We want a six-axis arc welding robot arm for small fabrication shops, the kind that weld brackets and frames in batches and order from a dealer's catalogue. They'll bolt it down and plug it in themselves, in a bay full of spatter and grinding dust. Plan on 500 a year. It has to take 5 kg at the tool flange, plus a wire feeder of up to 10 kg riding on the arm, and get the wrist centre at least 900 mm from the turning axis. I want 270° of turn at the base, and at the wrist ±160° roll, ±100° bend and ±180° twist. Speeds: 120°/s on the first two axes, 130°/s on the third, 280°/s on roll and bend, 400°/s on the last one. It should come back to a seam within ±0.2 mm, and nothing may drop when the power goes.

Some things are fixed. The floor pallet has four M16 on a 300 mm square. The tool face is ISO 9409-1-40-4-M6. The torch is an air-cooled 350 A bent-neck type with a 30 mm grip, on a shock sensor with a 20 mm stem. The feeder has four M6 on 70 x 110 mm. Torch and feeder are live, so no welding current may get into the arm. Our cabinet supplies the motors at 200 V, and I don't want more than 3 kW of them.

Keep it under 120 kg with torch and feeder on, and under 550 mm wide when it faces straight ahead, because it stands between fixtures. We have the usual robot builder's shop: machining, grinding, sheet metal, welding, painting and assembly, with foundries, forges, moulders, gear cutters and extruders close by.

**Design reasoning**

**What hangs on the shoulder**

The hard case is full reach with 5 kg at the torch and 10 kg of feeder. I budget 9 kg for the elbow housing with its drive, 8 for the forearm, 3 for the wrist and 2 for brackets. With feeder and payload that makes 37 kg beyond the elbow. The lower arm and what moves with it get 11 kg. These are budgets, to be weighed later.

The turn axis stands 150 mm behind the shoulder. I take a lower arm of 350, a forearm of 500 and a roll axis 120 above the elbow. A 500 mm lower arm would reach further, but would load the shoulder with (37 x 0.5 + 11 x 0.25) x 9.81 = 208 N m. At 350 it is (37 x 0.35 + 11 x 0.175) x 9.81 = 146 N m, which a size 20 reducer holds at its rated 167.

That only works if the shoulder is spared the forearm's own moment. Payload, wrist and forearm give about (5 x 0.66 + 3 x 0.55 + 8 x 0.35) x 9.81 = 76 N m about the elbow. In a plain serial arm this passes through the shoulder drive too, making 222 N m before I add the weight of an elbow motor. So the elbow motor sits on the shoulder axis, opposite the shoulder motor. It turns a 92 mm crank, and a rod behind the lower arm drives an equal tail on the elbow housing. The forearm's moment then runs through rod and crank into the turret.

The price is a changing lever. With the elbow fully open, crank and rod stand only 18° apart, so the lever is 92 x sin 18° = 28 mm. At the reducer's peak of 412 N m the rod carries 14.5 kN. Each rod eye therefore gets two taper roller bearings on a 15 mm C45 pin, and the rod is a solid aluminium casting of about 24 x 26 mm.

**Three equal drives within 550 mm**

All three main axes use the same 750 W motor and 121:1 cycloidal reducer. The reducer brings its own main bearings, so the turn axis needs no separate slewing ring. The motor gives 2.4 x 121 = 290 N m before losses, so the reducer sets the rating. At 3,000 rpm the output turns at 149°/s. For the turn I estimate 22 kg m² at full reach; reaching 120°/s in 0.25 s takes 22 x 8.4 = 185 N m, well under the peak.

Each shoulder motor's mounting face lies 119 mm from the middle, which leaves 156 mm for motor, brake and encoder. I build the motor from a bought short stator and rotor in our own housing, 126 mm long with its cap. The width over both is 490. A spring brake of 2 N m holds 2 x 121 = 242 N m at the joint, against 146 needed.

Six M8 at 37 N m, about 23 kN each, hold each reducer's carrier by friction with 6 x 23 x 0.12 x 30 = 500 N m against the 412 peak. A torque wrench can leave them a fifth looser, and at 400 N m the joint could slip, work its screws loose and drop the arm. So two 10 mm dowels between the screws take the 412 alone. Each carries 412 / (2 x 0.03) = 6,900 N, which is 87 MPa in shear and 49 MPa on 14 mm of the arm's aluminium. On the elbow's drive they are 40 mm long and run on through the hub into the crank, which the same screws hold. The price is two reamed holes in each bought reducer, spares too.

The far side of the lower arm runs on an 80 x 100 ball bearing round the crank's hub, so the arm is held on both sides while the crank turns independently.

**A slim wrist**

A servo placed straight on the bend axis would stick out 96 mm beyond the wrist. I lay two 100 W servos across the forearm instead and drive the wrist through 3 mm pitch belts, which keeps it to 168 mm over the covers. A 150 W servo in the barrel above the elbow drives roll.

Strain wave sets do the reduction, 80:1 for roll and bend and 50:1 for twist, as they have next to no backlash. At 5,000 rpm they give 375 and 600°/s. With all 5 kg on the torch's line, the lever is 130 mm about twist: 6.4 N m against 7 rated. About bend it is 210 mm, and with the wrist's own weight makes 12 N m against 17. Roll sees no more than that, against 26. Mitre gears inside the wrist turn the twist drive through its corner. The motors add up to 3 x 750 + 150 + 2 x 100 = 2,600 W.

**Castings, and pieces made by the thousand**

Turret, lower arm, elbow housing and forearm are cored sand castings in A356. Iron would weigh about 2.7 times as much, and most of that would have to be swung. The turret has 8 mm walls with ribbed cheeks; the lower arm is a box of 126 x 91 with 6 mm walls. Castings get at least 1° of draft outside, and the bearing seats are bored afterwards. The base stands still, so it is cast iron. The crank is ductile iron.

There are three motors to a robot, so 1,500 housings a year justify a gravity die, and the encoder caps are moulded. Round pieces are turned; the feeder's brackets, the barrel's shells and the connection box are sheet.

Each main axis meets urethane 2° past its range. On the turn, 22 x 2.09² / 2 = 48 J over 5 mm of stroke means 9.6 kN on average. If the peak is double, the 22 mm post bends at about 430 MPa, so it is 42CrMo4, quenched and tempered.

**Cables that turn with the arm**

A hollow first reducer would take the cables up the middle, but the motor would then have to move aside and need another gear stage. I leave the motor in the centre and coil the harness two and a half turns under the skirt, out of the spatter. It rises into the lower arm, runs inside it to the elbow, and coils again round the roll shaft. The shoulder motors have plug connectors.

The torch cable is too stiff for any of this and arches outside. The feeder tilts 22° to start that arch. It stands on 6 mm of phenolic laminate, with insulating bushes round its screws, and the torch is ordered with an insulating sleeve where the clamp grips.

**Putting it together**

The lower arm, with crank and rod laid inside, slides between the turret's cheeks from the front. Reducers then enter from both sides, over their dowels, and adapters and motors follow. A shoulder motor later comes off with four M6, leaving its reducer in place. Its brake comes off with it and the arm would fall, so elbow and forearm must hang in slings first, and a plate on the cheek under each motor says so. The elbow goes on two trunnions drawn together by one M10. Wrist and forearm are built on the bench. Setting pins zero the main axes and bend; marks zero roll and twist.

**Check against the brief**

- Payload 5 kg and feeder 10 kg: met on holding torque, 146 of 167 N m at the shoulder by the budgets above, and less with the lighter parts as drawn. Twist stays open: it holds 6.4 of 7 before the torch cable's pull, which must be measured; above 0.6 N m it needs a larger reducer.
- Reach 900 mm: met. The elbow stops at 145°, so the wrist centre gets to 1,000 mm, not the 1,014 of a straight arm.
- Turn 270°: met, 300°. Roll ±160°: met, ±180°. Bend ±100°: partly met. The drive gives ±115°, but with the torch turned toward the forearm the two meet before 100°, so the torch must be turned outward first.
- Twist ±180°: partly met. The drive gives ±200°, but the torch clears the forearm over that range only once the wrist has opened to about 45° of bend. The controller must refuse any twist and bend that would bring the two together. Both ranges stay open until a longer torch mount clears, or the buyer takes them without the torch.
- Speeds: met for each axis alone, at 149, 375 and 600°/s. The crank sets the forearm's angle to the floor, so when shoulder and elbow swing the same way at full speed it would need 250°/s and has 149. The controller must slow such moves, and the buyer has yet to agree.
- ±0.2 mm: to be tested. The taper bearings are preloaded, but belts and rod add some give. At 1,000 mm that is 0.7 arc minutes, so their give and the reducers' lost motion must be summed first.
- No drop on power loss: met on the main axes, 242 N m against 146. The roll and wrist servos' brakes need up to 12 / 80 = 0.15 N m, which their maker must confirm.
- Welding current: insulated at feeder and torch; resistance to be tested on a dusty machine.
- Interfaces: met, with 18 mm holes on 300 mm for the M16, four M6 on 40 mm at the tool, clamps of 30 and 20 mm, and feeder holes on 70 x 110. Motor power 3 kW: met, 2.6 at 200 V. Width 550 mm: met, 490 facing ahead; as the arm turns, the shoulder motors sweep about 310 mm from the turn axis.
- Mass 120 kg: about 109 kg by estimate with the 4.2 kg feeder drawn, 115 with 10; to be weighed.
- Spatter and dust: not shown. Motor caps and forearm covers have no gaskets yet; they need them, then a dust test.
- Set-up by the shop: met, four bolts and two keyed plugs, then gas, wire and welding cable.

Weak spots still open: the controller must keep the forearm between 65° above level and 110° below, or crank and harness, or forearm and turret, can meet. It also has to guard roll, bend and twist, which have no hard stops. The buyer must say whether the cabinet can enforce this; if not, stops must be added. The big castings have thick bosses beside thin walls, so the foundry needs risers and chills there. Several grease joints rely on sealant, which must be renewed whenever they are opened.

design.py (build123d, millimetres) builds the pieces and their assembly, and ends with product, the parts list, where each made piece names the folder of its shop programs. Its other words: bodies: what moves as one, the first standing still; joins: how the copies of a body hold; joints: a tree, each at 0 in the pose drawn; loops: pins that close a linkage; couples: gears, screws, belts and cables; cables: drawn only; order: each copy with the way it comes from, and how far; show: about six seconds of the product at work; stands: false if it is held, hung or bolted down; mounted: what a wall, door or bench holds; carries: the load of its use; yearly: how many are made in a year; spec: the ratings, loads, sizes and flows of such a product; turn: leaves its place by turning; drives: what moves each axis; tools: tool points with their payload. Part 1 of 5:

FILE: design.py
"""Six-axis arc welding robot of the 5 kg class, with parallel-link elbow, torch and wire feeder."""

import math
from functools import cache
from typing import NamedTuple

from build123d import *


# ---------------------------------------------------------------- Axes and pose
SHOULDER_Y, SHOULDER_Z = -150, 570
ARM_L, ELBOW_RISE, FOREARM_L = 350, 120, 500
CRANK_L, TAIL_DROP = 92, 17  # both short sides of the parallelogram; the tail hangs under the forearm's line
LEAN, PITCH, ROLL, BEND, TWIST = 50.5, 35.5, 2.5, 103, 7
TORCH_TILT = 8
MAIN_RATIO = 121
TURN_RANGE, ARM_RANGE, ELBOW_RANGE, ROLL_RANGE, BEND_RANGE, TWIST_RANGE = 150, (-60, 90), (25, 145), 180, 115, 200
OVERRUN = 2  # the main axes meet their buffers so many degrees past each end of the range
PAD_L, PAD_T, SHOULDER_PAD_W, ELBOW_PAD_W = 30, 10, 22, 16  # buffer pads
ZERO_PIN, ZERO_MARK = 4, (2, 1)  # setting pin, and the diameter and depth of a witness mark, by which the axes are zeroed

# ---------------------------------------------------------------- Shop sizes
DRAFT, LEAD, SLIP = 1, 0.5, 0.06  # draft of castings, lead-in chamfer, play of a spigot; twice that from 90 across
CLOSE, LIGHT_PRESS = 0.01, 0.012  # play of a bearing ring that slides; interference of thin rings and sleeves
CENTRING = 0.02  # play of a spigot that centres a strain wave set or the tool
CORNER_CORD, CORNER_GROOVE = 1.5, 2  # an O-ring at the root of a spigot, and the chamfer that holds it
THREAD_PITCH = {3: 0.5, 4: 0.7, 5: 0.8, 6: 1, 8: 1.25, 10: 1.5}
CLEAR = {3: 3.4, 4: 4.5, 5: 5.5, 6: 6.6, 8: 9, 10: 11}
CAP_HEAD = {3: (5.5, 2.5), 4: (7, 3), 5: (8.5, 4), 6: (10, 5), 8: (13, 6), 10: (16, 8)}  # ISO 4762: head, key
NUT = {5: (8, 4.7), 6: (10, 5.2), 8: (13, 6.8)}  # ISO 4032: flats, height

# ---------------------------------------------------------------- Cycloidal reducer, size 20, from its output face
RV_OUT_D, RV_CASE_D, RV_FLANGE_D, RV_END_D, RV_PILOT_D = 105, 124, 145, 123, 32
RV_CASE_Z, RV_FLANGE_Z, RV_FLANGE_TOP, RV_L, RV_BOLT_Z, RV_MOTOR_Z = 17.5, 35, 53, 65, 42, 71
RV_CASE_PCD, RV_CASE_N, RV_OUT_PCD, RV_OUT_N = 135, 12, 60, 6
RV_RING_D, RV_GROOVE, RV_HEAD_ROOM_D = 120, (60.8, 63.5), 14.5
PORT_D, PORT_Z, PORT_ANGLE, PORT_SLOPE, LINK_R, LINK_D, LINK_RING = 4.2, 66.5, 80, 10, 79, 3, (4, 1.5)  # grease ways

# ---------------------------------------------------------------- Main motor, from its mounting face
MOTOR_FLANGE_D, MOTOR_FLANGE_T, MOTOR_PCD, MOTOR_SPIGOT_D, MOTOR_SPIGOT_L = 156, 7, 138, 95, 5
MOTOR_D, MOTOR_L, MOTOR_RIB, MOTOR_RIB_R = 94, 72, (28, 41), 7
MOTOR_GUSSETS, GUSSET_T, GUSSET_R, GUSSET_H = 8, 4, 70, 22
SHIELD_T, SHIELD_SPIGOT, CAP_SEAT_D, CAP_SEAT_L = 7, 3, 71.6, 8
CAP_D, CAP_L, CAP_WALL, CAP_DRAFT, HOOD_R, HOOD_W = 77, 47, 2.5, DRAFT / 1.5, 58, 26
M12_X, M12_Z, M12_HOLE, M12_BACK, M12_OUT, M12_NUT, M12_PLUG = 46, (14, 30), 12.2, 6, 10.5, (14, 2.5), (15, 34)  # power and signal connectors to IEC 61076-2
MOTOR_EARTH_AT = (50.5, -5.5, 130)  # place and heading of the earth terminal in the hood
STATOR_D, STATOR_Z, STACK, ROTOR_D, ROTOR_BORE = 80, 21, 24, 46, 24
BRAKE_D, BRAKE_L, BRAKE_PCD, ENCODER_D, ENCODER_L, ENCODER_PCD = 64, 18, 56, 52, 25, 60
FRONT_BEARING_Z, SHAFT_D, SHAFT_OUT, KEY_W, KEY_L = 3, 14, 30, 5, 16
O_RING_D, O_RING_W, O_RING_DEPTH = 102, 2.8, 1.6
WAVE_SPRING, SWITCH, SWITCH_ANGLE = (23, 27.6, 0.3, 1.4), (2.4, 15, 5.4), 35  # bore, outside, sheet, working height; thermal switch

# ---------------------------------------------------------------- Base
FOOT, FOOT_T, FOOT_PAD, ANCHOR_PITCH, ANCHOR_D = 360, 15, 22, 300, 18
BASE_R, BASE_H, BASE_WALL = 164, 135, 7
PEDESTAL_R, PEDESTAL_Z, PEDESTAL_T = 54, 147, 20
PAD_Y, PAD_W, PAD_H, HARNESS_D, HARNESS_Z = 166, 104, 112, 56, 68
STOP_R, STOP_D, STOP_L, DOG_W, DOG_R = 143, 44, 40, 16, 128  # buffers of the turn, and the turret's rib that meets them
STOP_ANGLE = 180 - TURN_RANGE - OVERRUN - math.degrees(math.asin((DOG_W + STOP_D) / 2 / STOP_R))
POST_D, POST_SEAT, POST_CAP, POST_CAP_D, POST_BOSS_R = 22, 33, 3, 28, 18
STOP_WEB_Y = 124  # the wall is filled in between the two bosses, and backs each post against the blow
TURN_ZERO = (200, 127)  # angle and height of the setting pin through skirt and base
BOX_W, BOX_Y, BOX_Z, BOX_TOP, BOX_T, BOX_LIP = 236, 298, 28, 112, 2, 22
LID_STUD, GASKET_W, GASKET_T = (196, 98), 8, 3  # earth stud of the lid
SOCKET_X, SOCKET_D, SOCKET_PITCH, CLINCH_HOLE = 45, (44, 38), (40, 35), 5.4  # power and signal receptacle
LEADS = [(9, 10, -9), (9, 14, 5), (9, -14, 5), (7, -10, -9), (10, 0, 14), (3, 21, -6)]  # diameter, and place in the window
POWER_TAIL, SIGNAL_TAIL = 6, 5  # each lead parts into these at both ends
BOARD_L, BOARD_W, BOARD_T, BOARD_HOLES, STANDOFF_L = 120, 70, 1.6, (110, 60), 10
CELL_Y, CELL_PEGS = 4, (46.5, 12)  # holder for an AA cell
BOARD_PLUG, AXIS_PLUGS = (52, 0), (35, 14, 27)  # inlet; first, pitch and rows of the brake and backup plugs

# ---------------------------------------------------------------- Turret
SKIRT_R, SKIRT_Z, SKIRT_TOP, TURRET_WALL = 175, 120, 240, 8
SKIRT_COVER_T, SKIRT_COVER_ARC, SKIRT_SCREW_ANGLES, SKIRT_SCREW_Z = 1.5, 192, (5, 175), (133, 226)
BODY_R, BODY_TOP_R, BODY_TOP, CHIN_R, FLOOR_Z, FLOOR_EDGE_Z = 125, 115, 390, 174, 322, 340
CHEEK_IN, CHEEK_OUT, HEAD_R, RV_X = 71, 110, 91, 48
CHEEK = [(-113, 236), (55, 236), (45, 392), (-29, 466), (-70, 528), (SHOULDER_Y, SHOULDER_Z), (-235, 533)]
RIB_POCKETS = [[(-222, 512), (-179, 412), (-166, 480)], [(-179, 412), (-135, 479), (-166, 480)],
               [(-179, 412), (-130, 392), (-116, 450), (-135, 479)], [(-179, 412), (-148, 340), (-130, 340), (-130, 392)],
               [(-130, 392), (-130, 340), (-94, 340), (-94, 378)], [(-130, 392), (-94, 378), (-84, 470), (-116, 450)],
               [(-92, 394), (30, 394), (-38, 462), (-84, 470)]]
RIB_T = 6
FLOOR_FLAT_X, FLOOR_UNDER_Z = 32, 334  # beside its flat middle, the floor's underside rises with the dish to the cheeks
CHEEK_ROOM = [(-108, 225), (-108, 245), (-144, FLOOR_UNDER_Z), (-88, FLOOR_UNDER_Z), (-88, 385), (32, 385), (32, FLOOR_UNDER_Z), (-40, FLOOR_UNDER_Z), (-85, 225)]
WELL_R, TURN_SEAT_Z, TURN_PLATE_D, TURN_PLATE_PCD = 81, 214, 206, 184
LEAD_HOLE = [(-28, 356), (12, 353), (9, 329), (-19, 331)]
GLAND_AT, GLAND_D, GLAND_SEAT_D, GLAND_Z = (22, -124), 38, 48, 330
HARNESS_SLEEVE, LEAD_SLEEVE = 28, 16
LEDGE_BOSS_Y, CLIP_AT, CLIP_REACH, CLIP_TILT, EYE_R = -170, (114, -38, 386), 15, 30, 104
HUMP = [(100, 236), (164, 236), (164, 286), (134, 312), (100, 312)]
HUMP_X, ADAPTER_PCD = 50, 167
SHOULDER_ZERO, ZERO_LEAN = (-13, 97), 15  # the setting pin enters the arm when this leans back so far
STOP_LUG_X, STOP_LUG_R, STOP_LUG_ANGLE = 46.5, (70, 104), -22  # lug for the shoulder's buffers, inside the near cheek
WARNING, WARNING_AT, WARNING_PITCH = (80, 36, 1.5), (-130, 418), 70  # plates on the cheeks, under the shoulder motors

# ---------------------------------------------------------------- Lower arm, from the shoulder axis
ARM_X, ARM_FRONT, ARM_BACK, ARM_WALL, ARM_CORNER = 63, -78, 13, 6, 17
ARM_SIDE = [(-42, 366), (-64, 300), (ARM_FRONT, 265), (ARM_FRONT, 0), (ARM_BACK, 0), (ARM_BACK, 248), (41, 283), (45, ARM_L)]
HUB_R, HUB_X, FOOT_GAP, SLOT_X, SLOT_ANGLE = 84, 69, (-35, 45), 7, 122
EAR_R, EAR_IN = 44, 52.5
RECESS_R, TOOTH_R, TOOTH_ARC = 68, 91, 18  # the near disc is cut back for the stop lug, as far as a tooth
ROD_CHANNEL = (15, 4, 126, 226)  # half width, floor and ends of the rod's room in the arm's back
CRANK_PAD_AT, TAIL_PAD_AT = (25, 60), (36, 83)  # the elbow's buffers: from the arm's middle, and along the flank that meets them
ELBOW_ZERO = (37, -37)  # the setting pin passes the far ear into the tail when the arms stand square
TRUNNION_D, TRUNNION_T, TRUNNION_PILOT, TRUNNION_PCD = 84, 6, 44, 66
CONE_X, LUG_BOSS_X = 44, 23  # back of the elbow's bearing cones
SHIM, FINE_SHIM, SEAL_DISC_T = 0.5, 0.3, 0.3  # shims are picked in steps of 0.02 to suit the measured gap
DRAW_M, DRAW_L, DRAW_SEAT, DRAW_ROOM_D, DRAW_THREAD = 10, 70, 57, 18, 18  # a screw in the far trunnion draws both into one shaft, which ties the ears
SEAL_LEAD = (1.25, 3)  # on the trunnions' ends, for the lips of the inner seals

# ---------------------------------------------------------------- Crank and rod
CLEVIS_IN, CRANK_X, TAIL_X, CRANK_HUB_R, CRANK_EYE_R = 17, 31, 42, 45, 20  # crank
ROD_X, ROD_Y, ROD_EYE_R, ROD_EYE_X = 12, 13, 23, 15
PIN_D, PIN_CAP_D, PIN_FLANGE_D, PIN_FLANGE_T, PIN_X = 15, 22, 30, 3, 26
SUPPORT_X = 37.5  # inner face of the arm's support bearing
CARRIER_DOWEL, CRANK_DOWEL, DOWEL_IN = (10, 24), (10, 40), 10  # two to a carrier take the reducer's peak alone; they enter it so far

# ---------------------------------------------------------------- Elbow housing, from the elbow axis
RING_R, RING_Y, FRONT_SPIGOT_R, FRONT_Y, REAR_SPIGOT_Y, TRAY_Y = 73, (-68, -14), 69.8, -82, -2, 106
LUG_X, LUG_R, TAIL_R, TAIL_RIM_X = 51, 40, 29, 45
SHELL_T, SHELL_Y, SHELL_SCREW_Y, SHELL_SEAM = 1.5, -215, -75, 30
REAR_R, REAR_Y, REAR_END_L, REAR_NOTCH = 74.7, 152, 16, (37, 105)
REAR_SCREWS = [(-8, -32), (-8, 45), (-8, 135), (-8, 212), (88, -32), (88, 212)]
FEEDER_PAD_Z, FEEDER_PAD_X, FEEDER_BOLTS = 197, 34, [(x, y) for x in (-24, 24) for y in (-56, -26)]
ROLL_BEARING_Y, ROLL_PLATE_Y, ROLL_PLATE_D, ROLL_PLATE_T, ROLL_PLATE_PCD = -79, -39, 96, 7, 84
ROLL_TUBE_D, ROLL_FLANGE_D, ROLL_FLANGE_T, ROLL_FLANGE_PCD = 62, 100, 8, 84
WINDOW_AT, CLAMP_SCREW = (-6, 64, 18), (10, 17)
LUG_RECESSES, INDEX_LUG = [[(-34, 46), (-12, 46), (-14, 68), (-37, 68)], [(-7, 46), (11, 46), (3, 60), (-8, 60)]], (-28, -19, 42, 54, 2)

# ---------------------------------------------------------------- Forearm, from the wrist centre
FOREARM_Y, FOREARM_R, FOREARM_X, FORK_IN, WEB_X, WRIST_R = 283, 69, 63, 46, 54, 47
FOREARM_SIDE = [(-4, 46.8), (150, 61), (268, 61), (FOREARM_Y, 50)]
FORK_R, RIM_T, FOREARM_WALL, TAB_Y = 82, 4.5, 6, -50
COVER_H, COVER_HUMP, COVER_WALL, COVER_RAMP = 14, 21, 3.5, (131, 69, 48)
COVER_SCREWS = [(y, s * z) for y, z in ((20, 43), (267, 50)) for s in (1, -1)]
BEND_CENTRES, TWIST_CENTRES, MOTOR_WINDOW = 202.5, 142.5, 48
PLATE_SIZE, PLATE_T, PLATE_SCREWS, PLATE_SLOT, PLATE_BORE = (56, 76, 4), 4, (36, 62), 8.5, 30.3
PULLEY_TEETH, BELT_PITCH, BELT_W, PULLEY_X, PULLEY_W = 32, 3, 6, 62, 10
SERVO_W, SERVO_SPIGOT, SERVO_PCD, SERVO_SHAFT, WRIST_SHAFT = 40, 30, 46, 22, 8
SOCKET_BACK, SOCKET_TOP = 54, 23  # keyed socket on the roll servo's side
COUPLER_D, COUPLER_L, COUPLER_CLIP = 15, 56, (212, 48)  # the wrist servos' leads end in couplers under the near cover
SLEEVE_D, SLEEVE_FLANGE_D, SLEEVE_X, SLEEVE_PCD, INPUT_X = 66, 83, 57, 75, 60

# ---------------------------------------------------------------- Wrist, from the wrist centre
SPOOL_R, SPOOL_X, SPOOL_IN, WAIST_R, THROAT_R = 45, 45, 26, 33, 32.5
SQUARE, SQUARE_TOP, SEAM_Z, CORNER_PITCH, CORNER_Z = 80, -48, -57, 66, -67
NOSE_D, NOSE_Z, RETAINER_T, RETAINER_PCD = 72, -86, 5, 64
FLANGE_D, FLANGE_Z = 56, -105
ISO_SPIGOT, ISO_SPIGOT_L, ISO_PCD, ISO_RECESS = 50, 5, 40, 25  # ISO 9409-1-40-4-M6
FLANGE_RELIEF = 0.3  # the shoulder behind the spigot stands clear of the tool, which seats on the flange's face alone
WRIST_BEARING_X, BEND_CUP_X, CUP_ROOM_D, CUP_PILOT_L, TWIST_SEAT_Z = 29, 20, 46, 2.5, -54
CARTRIDGE_D, CARTRIDGE_FLANGE_D, CARTRIDGE_PCD, CARTRIDGE_SPAN, CARTRIDGE_SEAT = 26, 48, 40, (20, 42), 28
MITRE_TEETH, MITRE_MODULE, MITRE_FACE, MITRE_SCREW = 20, 1, 4.3, 16


class Wave(NamedTuple):
    """A cup-type strain wave set, to its catalogue sizes."""

    od: float
    width: float
    pcd: float
    screws: int
    cup: float
    pitch_d: float
    boss: float
    bore: float
    boss_pcd: float
    boss_screws: int
    boss_m: int
    hub: float
    hub_d: float
    shaft: float
    ratio: int
    floor: float = 0  # of a stepped bore, which an end screw draws against the shaft


ROLL_WAVE = Wave(70, 7.5, 62, 12, 21.3, 50.8, 32, 16, 24, 8, 5, 4.7, 20.9, 8, 80, 2.7)  # size 20
BEND_WAVE = Wave(60, 6.5, 54, 12, 21.4, 43.2, 27.2, 11, 19, 6, 5, 4.6, 18.8, 8, 80)  # size 17
TWIST_WAVE = Wave(50, 6, 44, 6, 18.5, 35.6, 23, 11, 17, 6, 4, 4, 14.6, 6, 50)  # size 14

# Bearings: bore, outside, width
B_6203, B_6001, B_688, B_684, B_6812, B_6816 = (17, 40, 12), (12, 28, 8), (8, 16, 5), (4, 9, 4), (60, 78, 10), (80, 100, 10)
B_30202, B_30205 = (15, 35, 11.75, 11, 10), (25, 52, 16.25, 15, 13)  # then the widths of cone and cup
B_ROLL, B_ROLL_PCD, B_FLANGE = (35, 95, 15), (45, 83), (30, 55, 10)
MOTOR_SEAL, ELBOW_SEAL, INNER_SEAL, FLANGE_SEAL, INPUT_SEAL = (17, 30, 7), (35, 52, 7), (25, 45, 5), (34, 46, 4), (8, 14, 3)

# ---------------------------------------------------------------- Torch mount and torch
MOUNT_D, MOUNT_Z, HINGE_AT, HINGE_R, HINGE_D, HINGE_X, TORCH_ARM_X = 66, -123, (-44, -126), 11, 10, 24, 16
SENSOR_AT, STEM_D, STEM_Z = (-79, -158), 20, (22, 41)
SENSOR_W, SENSOR_Z = 48, (-50, -19)
TORCH_Y, GRIP_D, CLAMP_W, CLAMP_T, CLAMP_SCREWS = -52, 30, 54, 20, (40, 17)
TORCH_CORE_D, TORCH_COLLAR_D, TORCH_SLEEVE_Z = 26, 38, (-54, -7)  # an insulating sleeve with a collar parts the torch's live core from its clamp
NECK_D, NECK_Z, NECK_R, NECK_BEND, NECK_END, NOZZLE_L, STICK_OUT = 16, -172, 80, 41, 25, 82, 12

# ---------------------------------------------------------------- Feeder bracket, from the elbow axis
BRACKET_T, TRAY_T, TRAY_W, TRAY_H, TRAY_SPAN, TRAY_TONGUE = 3, 4, 120, 24, (-66, 210), -28
WEDGE_Y, WEDGE_TOP, WEDGE_END, WEDGE_BOLTS = 13, 292, 172, [(40, 213), (135, 213)]
BRIDGE_W, BRIDGE_TOP, BRIDGE_SLOPE, BRIDGE_END, BRIDGE_BOLTS = 104, 338, 22, 206, (26, 276)
INSULATOR, INSULATOR_Y, FEEDER_SCREWS = (104, 190, 6), 105, (70, 110)
FEEDER_HOLE, BUSH_FLANGE, BUSH_L, FEEDER_WASHER = 9, (20, 3), 8.5, (6.4, 18, 1.6)  # insulating bushes pass the bridge and enter the insulator
WIRE_AT = (18, 112)

# ================================================================ Features
UP, DOWN = (Align.CENTER, Align.CENTER, Align.MIN), (Align.CENTER, Align.CENTER, Align.MAX)
SIDES = (1, -1)
DRILL_POINT, JIG_POINT = math.tan(math.radians(20)), math.tan(math.radians(31))  # drills of 140 and 118 degrees


class Cut(NamedTuple):
    """Machined round features of one size; each place lies on the mouth, with z pointing out of it."""

    kind: str
    places: list
    d: float
    depth: float
    through: bool = False
    lead: float = 0
    cored: float = 0


def seat(places, d, depth, through=False, lead=LEAD, cored=0):
    return Cut("seat", places, d, depth, through, lead, cored)


def pocket(places, d, depth, through=False, cored=0):
    return Cut("pocket", places, d, depth, through, 0, cored)


def drilled(places, d, depth):
    return Cut("drill", places, d, depth, True)


def blind(places, d, depth):
    return Cut("drill", places, d, depth)


def reamed(places, d, depth):
    return Cut("ream", places, d, depth, True)


def tapped(places, m, depth, through=False):
    return Cut("tap", places, m, depth, through)


def interference(d):
    return round(0.005 + d / 3300, 3)


def shaft_for(bearing):
    """A journal to k5."""
    return round(bearing[0] + interference(bearing[0]), 3)


def bore_for(bearing):
    """A housing's seat to N7."""
    return round(bearing[1] - interference(bearing[1]), 3)


def toward(r, angle):
    return r * math.cos(math.radians(angle)), r * math.sin(math.radians(angle))


def top(z, x=0, y=0):
    return Pos(x, y, z)


def under(z, x=0, y=0):
    return Pos(x, y, z) * Rot(180, 0, 0)


def side(s, x, y=0, z=0):
    """On the face that looks along s * X."""
    return Plane((s * x, y, z), (0, 1, 0), (s, 0, 0)).location


def end(s, y, x=0, z=0):
    """On the face that looks along s * Y."""
    return Plane((x, y, z), (1, 0, 0), (0, s, 0)).location


def circle(place, pcd, n, start=0):
    return [place * Pos(*toward(pcd / 2, start + 360 * k / n)) for k in range(n)]


def corners(place, a, b):
    return [place * Pos(i * a / 2, j * b / 2) for i in SIDES for j in SIDES]


def raised(places, by):
    return [p * Pos(0, 0, by) for p in places]


def chamfered(profile):
    """A lathe profile (r, z); a third number breaks that corner."""
    out = []
    for k, p in enumerate(profile):
        if len(p) == 2:
            out.append(p)
            continue
        for q in (profile[k - 1], profile[(k + 1) % len(profile)]):
            f = p[2] / math.dist(p[:2], q[:2])
            out.append((p[0] + (q[0] - p[0]) * f, p[1] + (q[1] - p[1]) * f))
    return out


def turned(profile):
    with BuildPart() as piece:
        with BuildSketch(Plane.XZ):
            Polygon(*chamfered(profile), align=None)
        revolve(axis=Axis.Z)
    return piece.part


def sink(*cuts):
    """Takes the cuts out of the part that is being built."""
    for c in cuts:
        r = c.d / 2
        wall = [(r + c.lead, 0), (r, -c.lead)] if c.lead else [(r, 0)]
        floor = [(0, -c.depth)]
        if c.kind == "tap" and not c.through:
            core, deep = r - THREAD_PITCH[c.d] / 2, c.depth + 2 * THREAD_PITCH[c.d]
            floor = [(core, -c.depth), (core, -deep), (0, -deep - core * DRILL_POINT)]
        elif c.kind == "drill" and not c.through:
            floor = [(0, -c.depth - r * JIG_POINT)]
        tool = turned([(0, 0), *wall, (r, -c.depth), *floor])
        with Locations(*c.places):
            add(tool, mode=Mode.SUBTRACT)


def outline(points=None, *circles, radius=0):
    """A flat shape: a polygon, joined with circles (x, y, r)."""
    with BuildSketch() as shape:
        if points:
            area = sum(a[0] * b[1] - b[0] * a[1] for a, b in zip(points, [*points[1:], points[0]]))
            Polygon(*(points if area > 0 else points[::-1]), align=None)
        if radius:
            fillet(shape.vertices(), radius)
        for x, y, r in circles:
            with Locations((x, y)):
                Circle(r)
    return shape.sketch


def hull(a, b):
    """Two circles (x, y, r) and the tangents between them."""
    way = math.degrees(math.atan2(b[1] - a[1], b[0] - a[0]))
    flare = math.degrees(math.acos((a[2] - b[2]) / math.dist(a[:2], b[:2])))
    on = lambda c, angle: Vector(c[:2]) + Vector(toward(c[2], angle))
    with BuildSketch() as shape:
        with BuildLine():
            ThreePointArc(on(a, way + flare), on(a, way + 180), on(a, way - flare))
            Line(on(a, way - flare), on(b, way - flare))
            ThreePointArc(on(b, way - flare), on(b, way), on(b, way + flare))
            Line(on(b, way + flare), on(a, way + flare))
        make_face()
    return shape.sketch


def rect(u0, u1, v0, v1, radius=0):
    return outline([(u0, v0), (u1, v0), (u1, v1), (u0, v1)], radius=radius)


def slab(shape, start, stop, plane=Plane.YZ):
    """The shape between two levels across the plane."""
    return Solid.extrude((plane.offset(start) * shape).face(), plane.z_dir * (stop - start))


def drawn(shape, half, plane=Plane.YZ, edge=0):
    """The shape to both sides of the parting plane, with draft, and with its outer edges rounded."""
    with BuildPart() as piece:
        extrude((plane * shape).face(), half, dir=plane.z_dir)
        draft(piece.faces().sort_by(Axis(plane.origin, plane.z_dir))[1:-1], plane, DRAFT)
        if edge:
            fillet(piece.faces().sort_by(Axis(plane.origin, plane.z_dir))[-1].edges(), edge)
        mirror(about=plane)
    return piece.part


def folded(line, t, width, plane):
    """Sheet bent along its middle line, with an inside radius of one thickness."""
    with BuildPart() as sheet:
        with BuildSketch(plane):
            with BuildLine():
                FilletPolyline(*line, radius=1.5 * t)
            trace(line_width=t)
        extrude(amount=width / 2, both=True)
    return sheet.part


def rolled(r, t, start, arc, z0, z1):
    """Sheet rolled about z; r is its inside."""
    with BuildPart() as sheet:
        revolve(Rot(0, 0, start) * (Plane.XZ * rect(r, r + t, z0, z1)), Axis.Z, arc)
    return sheet.part


def radial(r, angle, z):
    """On a round face about z."""
    return Rot(0, 0, angle) * side(1, r, 0, z)


def side_view(frame, *points):
    """Points (y, z) of a frame that is turned about x, as seen from outside it."""
    return [tuple((frame * Pos(0, *p)).position)[1:] for p in points]


def port(place, depth):
    """A grease way with the thread for its plug."""
    return [drilled([place], PORT_D, depth), tapped([place], 5, 8)]


def flat_on(d, z0, z1):
    """Takes a set screw's flat off a shaft."""
    with Locations((d / 2 + 0.5, 0, (z0 + z1) / 2)):
        Box(2, d, z1 - z0, mode=Mode.SUBTRACT)


# ================================================================ Frames of the links
SHOULDER = Pos(0, SHOULDER_Y, SHOULDER_Z)
ARM = SHOULDER * Rot(-LEAN, 0, 0)
ELBOW = Pos((ARM * Pos(0, 0, ARM_L)).position) * Rot(-PITCH, 0, 0)
CRANK = SHOULDER * Rot(-PITCH - TAIL_DROP, 0, 0)
TAIL = toward(CRANK_L, -TAIL_DROP)
ROD = Pos((CRANK * Pos(0, CRANK_L, 0)).position) * Rot(-LEAN, 0, 0)
FOREARM = ELBOW * Pos(0, -FOREARM_L, ELBOW_RISE) * Rot(0, ROLL, 0)
WRIST = FOREARM * Rot(BEND - 90, 0, 0)
TOOL = WRIST * Rot(0, 0, TWIST)
SENSOR_ON_TOOL = Pos(0, *SENSOR_AT) * Rot(TORCH_TILT, 0, 0)
SENSOR = TOOL * SENSOR_ON_TOOL
BARREL = end(1, 0, 0, ELBOW_RISE)  # z runs back along the roll axis
SLOPE = Pos(0, WEDGE_Y, BRIDGE_TOP) * Rot(-BRIDGE_SLOPE, 0, 0)
FEEDER = ELBOW * SLOPE * Pos(0, INSULATOR_Y, BRACKET_T / 2 + INSULATOR[2])
REDUCERS = [top(PEDESTAL_Z), *(SHOULDER * side(s, RV_X) for s in SIDES)]  # turn, shoulder, elbow
MOTORS = raised(REDUCERS, RV_MOTOR_Z)


def on_barrel(r, y, angle):
    """On a round face of the barrel; the angle rises from the near side."""
    return BARREL * radial(r, -angle, y)


# ================================================================ Base
ANCHORS = corners(top(FOOT_PAD), ANCHOR_PITCH, ANCHOR_PITCH)
STOPS = [top(BASE_H, *toward(STOP_R, 90 + s * STOP_ANGLE)) for s in SIDES]
STOP_SEATS, STOP_HOLES = seat(STOPS, POST_D, POST_SEAT), tapped(raised(STOPS, -POST_SEAT), 8, 16)
PEDESTAL_HOLES = tapped(circle(top(PEDESTAL_Z), RV_OUT_PCD, RV_OUT_N), 8, PEDESTAL_T, True)
PEDESTAL_DOWELS = reamed(circle(top(PEDESTAL_Z), RV_OUT_PCD, 2, 90), CARRIER_DOWEL[0], PEDESTAL_T)
HARNESS_WAY = end(1, PAD_Y, 0, HARNESS_Z)
BOX_HOLES = tapped(corners(HARNESS_WAY, 88, 24), 5, 10)
BASE_EARTH = tapped([HARNESS_WAY * Pos(44, 0)], 5, 10)
BASE_CUTS = [drilled(ANCHORS, ANCHOR_D, FOOT_PAD), STOP_SEATS, STOP_HOLES, PEDESTAL_HOLES, PEDESTAL_DOWELS, BOX_HOLES, BASE_EARTH, pocket([HARNESS_WAY], HARNESS_D, 52, True)]
BASE_ZERO = drilled([radial(BASE_R - 2, *TURN_ZERO)], ZERO_PIN, 8)


@cache
def base_skin():
    with BuildPart() as base:
        with BuildSketch():
            RectangleRounded(FOOT, FOOT, 30)
        extrude(amount=FOOT_T, taper=DRAFT)
        with GridLocations(ANCHOR_PITCH, ANCHOR_PITCH, 2, 2):
            Cone(27, 24, FOOT_PAD, align=UP)
        Cone(BASE_R, BASE_R - 2.5, BASE_H, align=UP)
        extrude(rect(-PAD_W / 2 - 2, PAD_W / 2 + 2, 140, PAD_Y + 4), PAD_H, taper=DRAFT)
        with Locations(top(FOOT_T)):
            Cone(BASE_R - BASE_WALL - 4, BASE_R - BASE_WALL - 1, BASE_H, align=UP, mode=Mode.SUBTRACT)
        Cone(PEDESTAL_R + 8, PEDESTAL_R, PEDESTAL_Z, align=UP)
        add(turned([(0, PEDESTAL_Z), (RV_PILOT_D / 2 - SLIP / 2, PEDESTAL_Z), (RV_PILOT_D / 2 - SLIP / 2, PEDESTAL_Z + 4, LEAD), (0, PEDESTAL_Z + 4)]))
        for angle in (45, 135):
            extrude(Rot(0, 0, angle) * rect(-157, 157, -4.5, 4.5), 55, taper=DRAFT)
        for p in STOPS:
            with Locations((p.position.X, p.position.Y)):
                Cone(POST_BOSS_R + 2.5, POST_BOSS_R, BASE_H, align=UP)
        extrude(rect(STOPS[0].position.X, STOPS[1].position.X, STOP_WEB_Y, BASE_R - 5), BASE_H, taper=DRAFT)
    return base.part


BASE_ROOM = [(0, 0), (152, 0), (148, 7), (PEDESTAL_R + 3, 7), (PEDESTAL_R - 1, 11), (PEDESTAL_R - 9, PEDESTAL_Z - PEDESTAL_T, 3), (0, PEDESTAL_Z - PEDESTAL_T)]
PAD_LOW = BOX_Z - 4


def make_base():
    with BuildPart() as base:
        add(base_skin())
        add([turned(BASE_ROOM), slab(rect(PAD_Y, PAD_Y + 10, PAD_LOW, PAD_H), -PAD_W, PAD_W)], mode=Mode.SUBTRACT)
        sink(*BASE_CUTS, BASE_ZERO)
    return base.part


STOP_POST = [(CLEAR[8] / 2, -POST_SEAT), (POST_D / 2 - SLIP / 2, -POST_SEAT, LEAD), (POST_D / 2 - SLIP / 2, STOP_L), (POST_CAP_D / 2, STOP_L), (POST_CAP_D / 2, STOP_L + POST_CAP, LEAD),
             (CLEAR[8] / 2, STOP_L + POST_CAP)]


def make_stop_post():
    return lathe_piece(STOP_POST)


BOX_LINE = [(PAD_Y + BOX_LIP, BOX_TOP - 1), (PAD_Y + 1, BOX_TOP - 1), (PAD_Y + 1, BOX_Z + 1), (BOX_Y - 1, BOX_Z + 1), (BOX_Y - 1, BOX_TOP - 1), (BOX_Y - BOX_LIP, BOX_TOP - 1)]
LID_LINE = [(-BOX_W / 2 - 3, BOX_Z), (-BOX_W / 2 - 3, BOX_TOP + 1), (BOX_W / 2 + 3, BOX_TOP + 1), (BOX_W / 2 + 3, BOX_Z)]
BOX_MID = (PAD_Y + BOX_Y) / 2
LID_PLANE = Plane.XZ.offset(-BOX_MID)
SOCKETS = [end(1, BOX_Y, s * SOCKET_X, HARNESS_Z + 2) for s in SIDES]
LID_WAY = top(BOX_TOP + BOX_T, -20, BOX_MID + 10)
BOARD = top(BOX_Z + BOX_T + STANDOFF_L, 0, BOX_MID - 8)
STANDOFFS = raised(corners(BOARD, *BOARD_HOLES), -STANDOFF_L)
LID_HOLES = drilled(corners(top(BOX_TOP, 0, BOX_MID), BOX_W - 24, BOX_Y - PAD_Y - 28), CLINCH_HOLE, BOX_T)
SOCKET_HOLES = drilled([p for s, pitch in zip(SOCKETS, SOCKET_PITCH) for p in corners(s, pitch, pitch)], CLINCH_HOLE, BOX_T)
BOX_CUTS = [drilled(raised(BOX_HOLES.places + BASE_EARTH.places, BOX_T), CLEAR[5], BOX_T), drilled([HARNESS_WAY * top(BOX_T)], HARNESS_D, BOX_T),
            *(drilled([s], d, BOX_T) for s, d in zip(SOCKETS, SOCKET_D)), drilled(STANDOFFS, CLEAR[3], BOX_T), LID_HOLES, SOCKET_HOLES]
LID_IN = BOX_W / 2 + 2
STUD_AT = side(1, LID_IN + BOX_T, *LID_STUD)
LID_CUTS = [drilled(raised(LID_HOLES.places, BOX_T), CLEAR[4], BOX_T), drilled([LID_WAY], 16.5, BOX_T), drilled([STUD_AT], CLEAR[5], BOX_T)]


def make_box_tray():
    with BuildPart() as tray:
        add(folded(BOX_LINE, BOX_T, BOX_W, Plane.YZ))
        sink(*BOX_CUTS)
    return tray.part


def make_box_lid():
    with BuildPart() as lid:
        add(folded(LID_LINE, BOX_T, BOX_Y - PAD_Y, LID_PLANE))
        sink(*LID_CUTS)
    return lid.part


def make_junction_board():
    with BuildPart() as board:
        Box(BOARD_L, BOARD_W, BOARD_T, align=UP)
        sink(drilled(corners(top(BOARD_T), *BOARD_HOLES), 3.2, BOARD_T), drilled(corners(top(BOARD_T, 0, CELL_Y), *CELL_PEGS)[1:3], 2.65, BOARD_T))
    return board.part


# ================================================================ Turret
HEADS = [SHOULDER * side(s, CHEEK_OUT) for s in SIDES]
RV_SEAT_DEPTH = CHEEK_OUT - RV_X - RV_FLANGE_Z
RV_WEB = RV_X + RV_FLANGE_Z - CHEEK_IN
CASE_HOLES = tapped([p for h in raised(HEADS, -RV_SEAT_DEPTH) for p in circle(h, RV_CASE_PCD, RV_CASE_N, 15)], 6, RV_WEB, True)
ADAPTER_HOLES = tapped([p for h in HEADS for p in circle(h, ADAPTER_PCD, 6, 30)], 5, 13)
TURN_HOLES = tapped(circle(under(TURN_SEAT_Z), TURN_PLATE_PCD, 8, 22.5), 8, 19)
SKIRT_SEAT_R = SKIRT_R - SKIRT_COVER_T - 0.1
SKIRT_HOLES = tapped([radial(SKIRT_SEAT_R, a, z) for a in SKIRT_SCREW_ANGLES for z in SKIRT_SCREW_Z], 4, 7, True)
CLIP_HOLES = tapped([side(s, *CLIP_AT) for s in SIDES], 5, 8)
WARNING_PLATES = [side(s, CHEEK_OUT, *WARNING_AT) for s in SIDES]
WARNING_HOLES = tapped([p for w in WARNING_PLATES for p in circle(w, WARNING_PITCH, 2)], 3, 5)
EYE_HOLES = tapped([SHOULDER * end(1, EYE_R, s * 90) for s in SIDES], 10, 19)
# Grease runs from the nipple through a link hole into the adapter's upper port, and leaves by its lower one
GREASE_HOLES = tapped([h * radial(HEAD_R, s * PORT_ANGLE, -9) for s, h in zip(SIDES, HEADS)], 6, HEAD_R - LINK_R - 2)
LINK_SEATS = pocket([h * Pos(*toward(LINK_R, s * PORT_ANGLE)) for h in HEADS for s in SIDES], LINK_RING[0] + 2 * LINK_RING[1], 0.8 * LINK_RING[1])
EARTH_HOLE = tapped([side(1, HUMP_X, 149, 276)], 6, TURRET_WALL, True)
ZERO_HOLES = drilled([SHOULDER * side(s, 95, *SHOULDER_ZERO) for s in SIDES], ZERO_PIN, 24)
SKIRT_ZERO = drilled([radial(SKIRT_R, *TURN_ZERO)], ZERO_PIN, TURRET_WALL + 0.5)
# The arm's back meets the lug's upper pad, and the tooth of its near disc the lower one
BACK_STOP, FRONT_STOP = Rot(ARM_RANGE[0] - OVERRUN, 0, 0) * Pos(0, ARM_BACK + PAD_T, 0), Rot(90 + STOP_LUG_ANGLE, 0, 0) * Pos(0, PAD_T, 0)
STOP_LUG = side_view(BACK_STOP, *((0, r) for r in STOP_LUG_R)) + side_view(FRONT_STOP, *((0, -r) for r in STOP_LUG_R[::-1]))
SHOULDER_PADS = [SHOULDER * stop * end(-1, 0, STOP_LUG_X + SHOULDER_PAD_W / 2, s * (STOP_LUG_R[0] + 1 + PAD_L / 2)) for s, stop in zip(SIDES, (BACK_STOP, FRONT_STOP))]
TURRET_CUTS = [pocket(HEADS, RV_FLANGE_D + 2, RV_SEAT_DEPTH, cored=RV_CASE_D - 6), seat(raised(HEADS, -RV_SEAT_DEPTH), RV_CASE_D, RV_WEB, True, cored=RV_CASE_D - 6),
               CASE_HOLES, ADAPTER_HOLES, CLIP_HOLES, WARNING_HOLES, seat([under(TURN_SEAT_Z)], 2 * WELL_R + 4, 6, cored=2 * WELL_R), TURN_HOLES,
               pocket(raised(EYE_HOLES.places, 2), 27, 2), EYE_HOLES, LINK_SEATS]
TURRET_JIG = [SKIRT_HOLES, GREASE_HOLES, blind(LINK_SEATS.places[::3], LINK_D, 10), EARTH_HOLE, ZERO_HOLES, SKIRT_ZERO, drilled([top(FLOOR_Z + 1, 0, LEDGE_BOSS_Y - 3)], 5, 13)]


BODY_LEVELS = [(BODY_R + 12, SKIRT_TOP - 2), (BODY_R + 5, SKIRT_TOP + 2), (BODY_R + 1.5, SKIRT_TOP + 7), (BODY_R, SKIRT_TOP + 14), (BODY_TOP_R, BODY_TOP - 14), (BODY_TOP_R - 3, BODY_TOP - 5), (BODY_TOP_R - 13, BODY_TOP + 2)]


def body_plan(r, z):
    """Round at the back, and running out into the cheeks."""
    x, y = CHEEK_OUT - 0.5, -105
    u, v = toward(r, math.degrees(math.atan2(y, x) + math.acos(r / math.hypot(x, y))))
    with BuildLine(Plane.XY.offset(z)) as plan:
        Polyline((-u, v), (-x, y), (x, y), (u, v))
        ThreePointArc((u, v), (0, r), (-u, v))
    return plan.wire()


@cache
def turret_skin():
    with BuildPart() as skin:
        add(turned([(0, SKIRT_Z), (SKIRT_R, SKIRT_Z), (SKIRT_R, SKIRT_TOP + 9), (0, SKIRT_TOP + 9)]) & drawn(rect(-200, 200, 0, SKIRT_TOP + 2), 200))
        add(rolled(SKIRT_SEAT_R, 5, 90 - SKIRT_COVER_ARC / 2 - 0.3, SKIRT_COVER_ARC + 0.6, SKIRT_Z - 1, SKIRT_TOP + 9), mode=Mode.SUBTRACT)
        body = Solid.make_loft([body_plan(*level) for level in BODY_LEVELS], ruled=True)
        add(body & drawn(rect(-200, 200, 0, BODY_TOP + 1), 200))
        add(turned([(0, SKIRT_TOP - 4), (BODY_R + 14, SKIRT_TOP - 4), (BODY_R + 8, SKIRT_TOP + 4), (BODY_R + 8, SKIRT_TOP + 11), (CHIN_R, FLOOR_EDGE_Z), (0, FLOOR_EDGE_Z + 6)]) & slab(rect(-200, -80, 0, 400), -80, 80))
        add([drawn(outline(CHEEK), CHEEK_OUT, edge=3), drawn(outline(None, (SHOULDER_Y, SHOULDER_Z, HEAD_R + 1.7)), CHEEK_OUT)])
        add(drawn(outline(HUMP, radius=5), HUMP_X, edge=3))
        add(drawn(rect(SHOULDER_Y - 30, SHOULDER_Y - 3, SHOULDER_Z + 80, SHOULDER_Z + 105, 4), 95))
        add(SHOULDER * drawn(rect(80, EYE_R + 3.2, -17, 17, 3), 105))
        add(SHOULDER * (drawn(offset(outline(STOP_LUG), 1.5, mode=Mode.PRIVATE), CHEEK_IN + 5) & slab(rect(0, 120, -60, 60), 0, CHEEK_OUT)))
        add(drawn(outline(None, (*CLIP_AT[1:], 9)), CLIP_AT[0]))
        add(top(FLOOR_Z, 0, LEDGE_BOSS_Y) * turned([(0, -13), (14, -10), (14, 6), (0, 8)]))
    return skin.part

@cache
def fork_gap():
    """What lies between the cheeks, with the pockets between their ribs."""
    with BuildPart() as gap:
        with BuildSketch(Plane.XZ):
            with BuildLine():
                floor = ThreePointArc((-CHEEK_IN, FLOOR_EDGE_Z), (0, FLOOR_Z), (CHEEK_IN, FLOOR_EDGE_Z))
                Polyline(floor @ 1, (CHEEK_IN, 720), (-CHEEK_IN, 720), floor @ 0)
            make_face()
        extrude(amount=300, both=True)
        for points in RIB_POCKETS:
            shape = offset(offset(outline(points), -RIB_T / 2 - 3), 3)
            add(slab(shape, TURRET_WALL - CHEEK_OUT, CHEEK_OUT - TURRET_WALL))
        with Locations(top(FLOOR_Z - 5, *GLAND_AT)):
            Cylinder(GLAND_D / 2 + 9, GLAND_Z - FLOOR_Z + 5, align=UP, mode=Mode.SUBTRACT)
        add(SHOULDER * slab(outline(STOP_LUG), STOP_LUG_X, CHEEK_IN + 1), mode=Mode.SUBTRACT)
    return gap.part


@cache
def turret_room():
    """The room under the skirt and inside the body, the motor's well, and the ways for the cables."""
    w, boss = TURRET_WALL, TURN_PLATE_D / 2
    with BuildPart() as room:
        add(turned([(WELL_R + w, 250), (boss, 243), (boss, TURN_SEAT_Z), (WELL_R + w, TURN_SEAT_Z), (WELL_R + w, SKIRT_Z - 30), (SKIRT_R - w, SKIRT_Z - 30),
                    (SKIRT_R - w, SKIRT_TOP - w - 1, 4), (BODY_R - w, SKIRT_TOP - w - 1, 4), (BODY_TOP_R - w, BODY_TOP - w - 3, 5), (WELL_R + w, BODY_TOP - w - 3)]))
        add(turned([(boss + 1, SKIRT_TOP - 20), (BODY_R - 1, SKIRT_TOP - 20), (BODY_R - 1, SKIRT_TOP + 12), (CHIN_R - w, FLOOR_EDGE_Z), (boss + 1, FLOOR_EDGE_Z)]) & slab(rect(-200, -80, 0, 400), -66, 66))
        add(slab(outline([(104, 225), (156, 225), (156, 282), (131, 304), (104, 304)]), w - HUMP_X, HUMP_X - w))
        add([slab(outline(CHEEK_ROOM), s * 62, s * (CHEEK_OUT - w - 1)) for s in SIDES])
        Cylinder(WELL_R + w, 500, align=UP, mode=Mode.SUBTRACT)
        half = [(FLOOR_FLAT_X, FLOOR_Z - w), (CHEEK_IN + w, FLOOR_UNDER_Z), (CHEEK_IN + w, 500)]
        add(slab(outline([*half, *((-x, z) for x, z in half[::-1])]), -200, 200, Plane.XZ), mode=Mode.SUBTRACT)
        with Locations(top(FLOOR_Z - w, *GLAND_AT)):  # flat seat for the gland's lip
            Cylinder(GLAND_SEAT_D / 2, GLAND_Z - FLOOR_Z + w, align=UP, mode=Mode.SUBTRACT)
        add(slab(rect(-SKIRT_R, -DOG_R, BASE_H + 5, SKIRT_TOP), -DOG_W / 2, DOG_W / 2), mode=Mode.SUBTRACT)
        add(turned([(0, SKIRT_Z - 30), (WELL_R + w + 1, SKIRT_Z - 30), (WELL_R + w + 1, TURN_SEAT_Z), (WELL_R, TURN_SEAT_Z), (WELL_R, 500), (0, 500)]))
        add(slab(rect(-110, 110, 145, 215, 15), -185, -105, Plane.XZ))  # hatch under the skirt cover
        add(slab(rect(-62, -14, 284, 311, 10), 40, 104, Plane.XZ))  # way from the well
        with Locations(top(FLOOR_Z - 20, *GLAND_AT)):
            Cylinder(GLAND_D / 2, 40, align=UP)
        for s in SIDES:
            add(slab(outline(LEAD_HOLE, radius=4), s * 102, s * 130))
    return room.part


def make_turret():
    with BuildPart() as turret:
        add(turret_skin())
        add(fork_gap(), mode=Mode.SUBTRACT)
        add(turret_room(), mode=Mode.SUBTRACT)
        sink(*TURRET_CUTS, *TURRET_JIG)
    return turret.part


SKIRT_COVER = (SKIRT_R - SKIRT_COVER_T, SKIRT_COVER_T, 90 - SKIRT_COVER_ARC / 2, SKIRT_COVER_ARC, SKIRT_Z, SKIRT_TOP - 1)
SKIRT_COVER_HOLES = drilled(raised(SKIRT_HOLES.places, 2), CLEAR[4], 3)


def make_skirt_cover():
    with BuildPart() as cover:
        add(rolled(*SKIRT_COVER))
        sink(SKIRT_COVER_HOLES)
    return cover.part


def make_warning_plate():
    """Its lettering is engraved, and not drawn."""
    with BuildPart() as plate:
        with BuildSketch():
            RectangleRounded(*WARNING[:2], 3)
        extrude(amount=WARNING[2])
        sink(drilled(circle(top(WARNING[2]), WARNING_PITCH, 2), CLEAR[3], WARNING[2]))
    return plate.part


# Turn plate and adapters stand on the reducer's zero
TURN_SEAT = TURN_SEAT_Z - PEDESTAL_Z
MOTOR_BORE = [(MOTOR_SPIGOT_D / 2, RV_MOTOR_Z, LEAD), (MOTOR_SPIGOT_D / 2, RV_L + 1), (RV_END_D / 2, RV_L + 1)]
TURN_PLATE = [(RV_END_D / 2, RV_FLANGE_TOP, LEAD), (TURN_PLATE_D / 2, RV_FLANGE_TOP, 1), (TURN_PLATE_D / 2, TURN_SEAT, LEAD), (WELL_R + 2 - SLIP, TURN_SEAT),
              (WELL_R + 2 - SLIP, RV_MOTOR_Z, LEAD), *MOTOR_BORE]
TURN_CASE_HOLES = tapped(circle(under(RV_FLANGE_TOP), RV_CASE_PCD, RV_CASE_N, 15), 6, RV_MOTOR_Z - RV_FLANGE_TOP, True)
TURN_MOTOR_HOLES = tapped(circle(top(RV_MOTOR_Z), MOTOR_PCD, 4), 6, 12)
TURN_EARTH = tapped([under(RV_FLANGE_TOP, -88)], 5, 9)
TURN_PORT_L = 43
TURN_PORTS = [radial(RV_END_D / 2, a, PORT_Z) * Rot(PORT_SLOPE, 0, 0) * top(TURN_PORT_L) for a in (60, 120)]  # fill and vent, behind the skirt cover
TURN_PLATE_CUTS = [TURN_CASE_HOLES, TURN_MOTOR_HOLES, TURN_EARTH, drilled(circle(top(TURN_SEAT), TURN_PLATE_PCD, 8, 22.5), CLEAR[8], TURN_SEAT - RV_FLANGE_TOP),
                   blind(TURN_PORTS, PORT_D, TURN_PORT_L + 4), tapped(TURN_PORTS[:1], 6, 8), tapped(TURN_PORTS[1:], 5, 9)]
ADAPTER_Z = CHEEK_OUT - RV_X
ADAPTER = [(RV_END_D / 2, ADAPTER_Z - 2, LEAD), (RV_FLANGE_D / 2 + 0.8, ADAPTER_Z - 2, LEAD), (RV_FLANGE_D / 2 + 0.8, ADAPTER_Z), (HEAD_R, ADAPTER_Z, LEAD), (HEAD_R, RV_MOTOR_Z, 1.5), *MOTOR_BORE]
ADAPTER_PORTS = [radial(HEAD_R, s * PORT_ANGLE, PORT_Z) for s in SIDES]  # two alike, so that one piece serves both sides
ADAPTER_CUTS = [tapped(circle(top(RV_MOTOR_Z), MOTOR_PCD, 4), 6, RV_MOTOR_Z - ADAPTER_Z + 2, True), drilled(circle(top(RV_MOTOR_Z), ADAPTER_PCD, 6, 30), CLEAR[5], RV_MOTOR_Z - ADAPTER_Z),
                blind(ADAPTER_PORTS, PORT_D, HEAD_R - RV_END_D / 2 + 4), tapped(ADAPTER_PORTS, 5, 7.5), blind([under(ADAPTER_Z, *toward(LINK_R, s * PORT_ANGLE)) for s in SIDES], LINK_D, PORT_Z - ADAPTER_Z)]


def lathe_piece(profile, cuts=()):
    with BuildPart() as piece:
        add(turned(profile))
        sink(*cuts)
    return piece.part


def make_turn_plate():
    return lathe_piece(TURN_PLATE, TURN_PLATE_CUTS)


def make_motor_adapter():
    return lathe_piece(ADAPTER, ADAPTER_CUTS)


# ================================================================ Main motor
SHIELD_Z, SHIELD_TOP = MOTOR_L - SHIELD_SPIGOT, MOTOR_L + SHIELD_T
ENCODER_Z, BRAKE_Z, CAVITY_Z = SHIELD_TOP + CAP_SEAT_L, SHIELD_Z - BRAKE_L, FRONT_BEARING_Z + B_6203[2]
TIE_HOLES = tapped(corners(top(MOTOR_L), 2 * MOTOR_RIB[0], 2 * MOTOR_RIB[1]), 4, 11)
MOTOR_BOLTS = circle(top(MOTOR_FLANGE_T), MOTOR_PCD, 4)
MOTOR_CUTS = [seat([top(MOTOR_L)], STATOR_D, MOTOR_L - STATOR_Z, cored=STATOR_D - 10), pocket([top(STATOR_Z)], STATOR_D - 4, STATOR_Z - CAVITY_Z),
              seat([top(CAVITY_Z)], bore_for(B_6203), B_6203[2]), TIE_HOLES, seat([under(-MOTOR_SPIGOT_L)], MOTOR_SEAL[1], MOTOR_SEAL[2]),
              pocket([under(MOTOR_SEAL[2] - MOTOR_SPIGOT_L)], 27, 1, True), drilled(circle(under(0), MOTOR_PCD, 4), CLEAR[6], MOTOR_FLANGE_T),
              tapped(circle(under(0), MOTOR_PCD + 4, 2, 45 + 22.5), 5, MOTOR_FLANGE_T, True)]


@cache
def motor_casting():
    with BuildPart() as housing:
        Cone(MOTOR_FLANGE_D / 2, MOTOR_FLANGE_D / 2 - 0.8, MOTOR_FLANGE_T, align=UP)
        Cone(MOTOR_D / 2 + 0.6, MOTOR_D / 2 - 0.7, MOTOR_L, align=UP)
        with GridLocations(2 * MOTOR_RIB[0], 2 * MOTOR_RIB[1], 2, 2):
            Cone(MOTOR_RIB_R + 0.6, MOTOR_RIB_R - 0.7, MOTOR_L, align=UP)
        gusset = extrude(rect(39, GUSSET_R, -GUSSET_T / 2 - 0.3, GUSSET_T / 2 + 0.3), GUSSET_H + 5, taper=DRAFT, mode=Mode.PRIVATE)
        gusset &= slab(outline([(40, 1), (GUSSET_R + 1, 1), (GUSSET_R + 1, MOTOR_FLANGE_T + 2), (40, GUSSET_H + 4)]), -GUSSET_T, GUSSET_T, Plane.XZ)
        with PolarLocations(0, MOTOR_GUSSETS, 180 / MOTOR_GUSSETS + 15):
            add(gusset)
        add(turned([(0, -MOTOR_SPIGOT_L), (MOTOR_SPIGOT_D / 2 - SLIP, -MOTOR_SPIGOT_L, LEAD), (MOTOR_SPIGOT_D / 2 - SLIP, 0), (0, 0)]))
    return housing.part


def make_motor_housing():
    with BuildPart() as housing:
        add(motor_casting())
        with BuildSketch():
            Circle(O_RING_D / 2 + O_RING_W / 2)
            Circle(O_RING_D / 2 - O_RING_W / 2, mode=Mode.SUBTRACT)
        extrude(amount=O_RING_DEPTH, mode=Mode.SUBTRACT)
        sink(*MOTOR_CUTS)
    return housing.part


LEAD_WAY = 35.5
BRAKE_HOLES = tapped(circle(under(SHIELD_Z), BRAKE_PCD, 3, 60), 4, 9)
ENCODER_HOLES = tapped(circle(top(ENCODER_Z), ENCODER_PCD, 2, 90), 3, 7)
CAP_HOLES = tapped([radial(CAP_SEAT_D / 2, a, SHIELD_TOP + CAP_SEAT_L / 2) for a in (50, 230)], 3, 7)
MOTOR_EARTH = tapped([top(SHIELD_TOP, *MOTOR_EARTH_AT[:2])], 5, SHIELD_T, True)
# The rear bearing slides in its seat, against a wave spring
SHIELD_CUTS = [seat([under(SHIELD_Z)], B_6001[1] + CLOSE, B_6001[2] + WAVE_SPRING[3]), pocket([top(ENCODER_Z)], 22, ENCODER_Z - SHIELD_Z - B_6001[2], True), BRAKE_HOLES, ENCODER_HOLES,
               pocket(raised(TIE_HOLES.places, SHIELD_T), 8, 4), drilled(raised(TIE_HOLES.places, SHIELD_T), CLEAR[4], SHIELD_T),
               drilled([top(ENCODER_Z, LEAD_WAY)], 7, ENCODER_Z - SHIELD_Z), MOTOR_EARTH]


def make_end_shield():
    a, b = (v + MOTOR_RIB_R for v in MOTOR_RIB)
    with BuildPart() as shield:
        with BuildSketch(Plane.XY.offset(MOTOR_L)) as plate:
            RectangleRounded(2 * a, 2 * b, 5)
            Circle(MOTOR_D / 2)
            fillet([v for v in plate.vertices() if abs(abs(v.X) - a) < 0.01 and abs(v.Y) < b - 6], 12)
            add(rect(0, HOOD_R, -HOOD_W / 2, HOOD_W / 2, 4))  # floor of the cap's hood
            fillet([v for v in plate.vertices() if abs(abs(v.Y) - HOOD_W / 2) < 0.01 and v.X < MOTOR_D / 2], 8.5)
        extrude(amount=SHIELD_T)
        add(turned([(0, SHIELD_Z), (STATOR_D / 2 - SLIP / 2, SHIELD_Z, LEAD), (STATOR_D / 2 - SLIP / 2, MOTOR_L + 1), (CAP_SEAT_D / 2, MOTOR_L + 1), (CAP_SEAT_D / 2, ENCODER_Z, LEAD), (0, ENCODER_Z)]))
        sink(*SHIELD_CUTS, CAP_HOLES)
    return shield.part


SHAFT_KEYS = [-SHAFT_OUT + 3 + KEY_L / 2, BRAKE_Z + BRAKE_L / 2 - 1]
MOTOR_SHAFT = [(0, -SHAFT_OUT), (SHAFT_D / 2, -SHAFT_OUT, LEAD), (SHAFT_D / 2, -7), (shaft_for(B_6203) / 2, -7, 1), (shaft_for(B_6203) / 2, CAVITY_Z), (11, CAVITY_Z), (11, 17), (14, 17, LEAD), (14, STATOR_Z),
               (ROTOR_BORE / 2 - 0.015, STATOR_Z), (ROTOR_BORE / 2 - 0.015, STATOR_Z + STACK + 2, LEAD), (SHAFT_D / 2, STATOR_Z + STACK + 2), (SHAFT_D / 2, SHIELD_Z, 0.3),
               (shaft_for(B_6001) / 2, SHIELD_Z), (shaft_for(B_6001) / 2, SHIELD_TOP, LEAD), (4, SHIELD_TOP), (4, ENCODER_Z + ENCODER_L + 7, LEAD), (0, ENCODER_Z + ENCODER_L + 7)]
HUB_SCREW_Z = ENCODER_L + 3.5
SHAFT_FLAT = (8, ENCODER_Z + HUB_SCREW_Z - 2.5, ENCODER_Z + HUB_SCREW_Z + 2.5)
SHAFT_END_HOLE = tapped([under(-SHAFT_OUT)], 4, 10)
KEY_FLOOR = SHAFT_D / 2 - 3


def make_motor_shaft():
    with BuildPart() as shaft:
        add(lathe_piece(MOTOR_SHAFT, [SHAFT_END_HOLE]))
        with BuildSketch(Plane.YZ.offset(KEY_FLOOR)):  # keyways to DIN 6885
            with Locations(*((0, z) for z in SHAFT_KEYS)):
                SlotOverall(KEY_L, KEY_W, rotation=90)
        extrude(amount=KEY_W, mode=Mode.SUBTRACT)
        flat_on(*SHAFT_FLAT)
    return shaft.part


def on_hood(s):
    """The two connectors' places on that side of the hood; both sides have holes, so that one cap serves left and right."""
    return [Pos(M12_X, s * HOOD_W / 2, 0) * Rot(s * CAP_DRAFT, 0, 0) * end(s, 0, 0, z) for z in M12_Z]


CAP_CUTS = [drilled([radial(CAP_D / 2 + 0.5, a, CAP_SEAT_L / 2) for a in (50, 230)], CLEAR[3], 4), drilled([p for s in SIDES for p in on_hood(s)], M12_HOLE, CAP_WALL + 0.5)]


def cap_body(inset):
    """The encoder cap's outside, or with an inset its inside."""
    with BuildPart() as cap:
        with BuildSketch():
            Circle(CAP_D / 2 - inset)
        extrude(amount=CAP_L - inset, taper=CAP_DRAFT)
        fillet(cap.edges().group_by(Axis.Z)[-1], 5 - inset)
        hood = extrude(rect(20, HOOD_R - inset, inset - HOOD_W / 2, HOOD_W / 2 - inset, 4 - inset), CAP_L - 6 - inset, taper=CAP_DRAFT, mode=Mode.PRIVATE)
        add(hood)
    return cap.part


def make_encoder_cap():
    with BuildPart() as cap:
        add(cap_body(0))
        add(cap_body(CAP_WALL), mode=Mode.SUBTRACT)
        sink(*CAP_CUTS)
    return cap.part


# ================================================================ Lower arm, crank and rod
ARM_BOSS_X = RV_X - 14
ARM_HOLES = tapped(circle(side(1, RV_X), RV_OUT_PCD, RV_OUT_N), 8, RV_X - ARM_BOSS_X, True)
ARM_DOWELS = reamed(circle(side(1, RV_X), RV_OUT_PCD, 2, 90), CARRIER_DOWEL[0], RV_X - ARM_BOSS_X)
EARS = [side(s, ARM_X, 0, ARM_L) for s in SIDES]
TRUNNION_HOLES = tapped([p for s, e in zip(SIDES, EARS) for p in circle(e, TRUNNION_PCD, 3, s * 90)], 5, ARM_X - EAR_IN, True)
RV_RELIEF = HUB_X - RV_X - RV_CASE_Z + 1.5
SUPPORT_OUT = SUPPORT_X + B_6816[2]
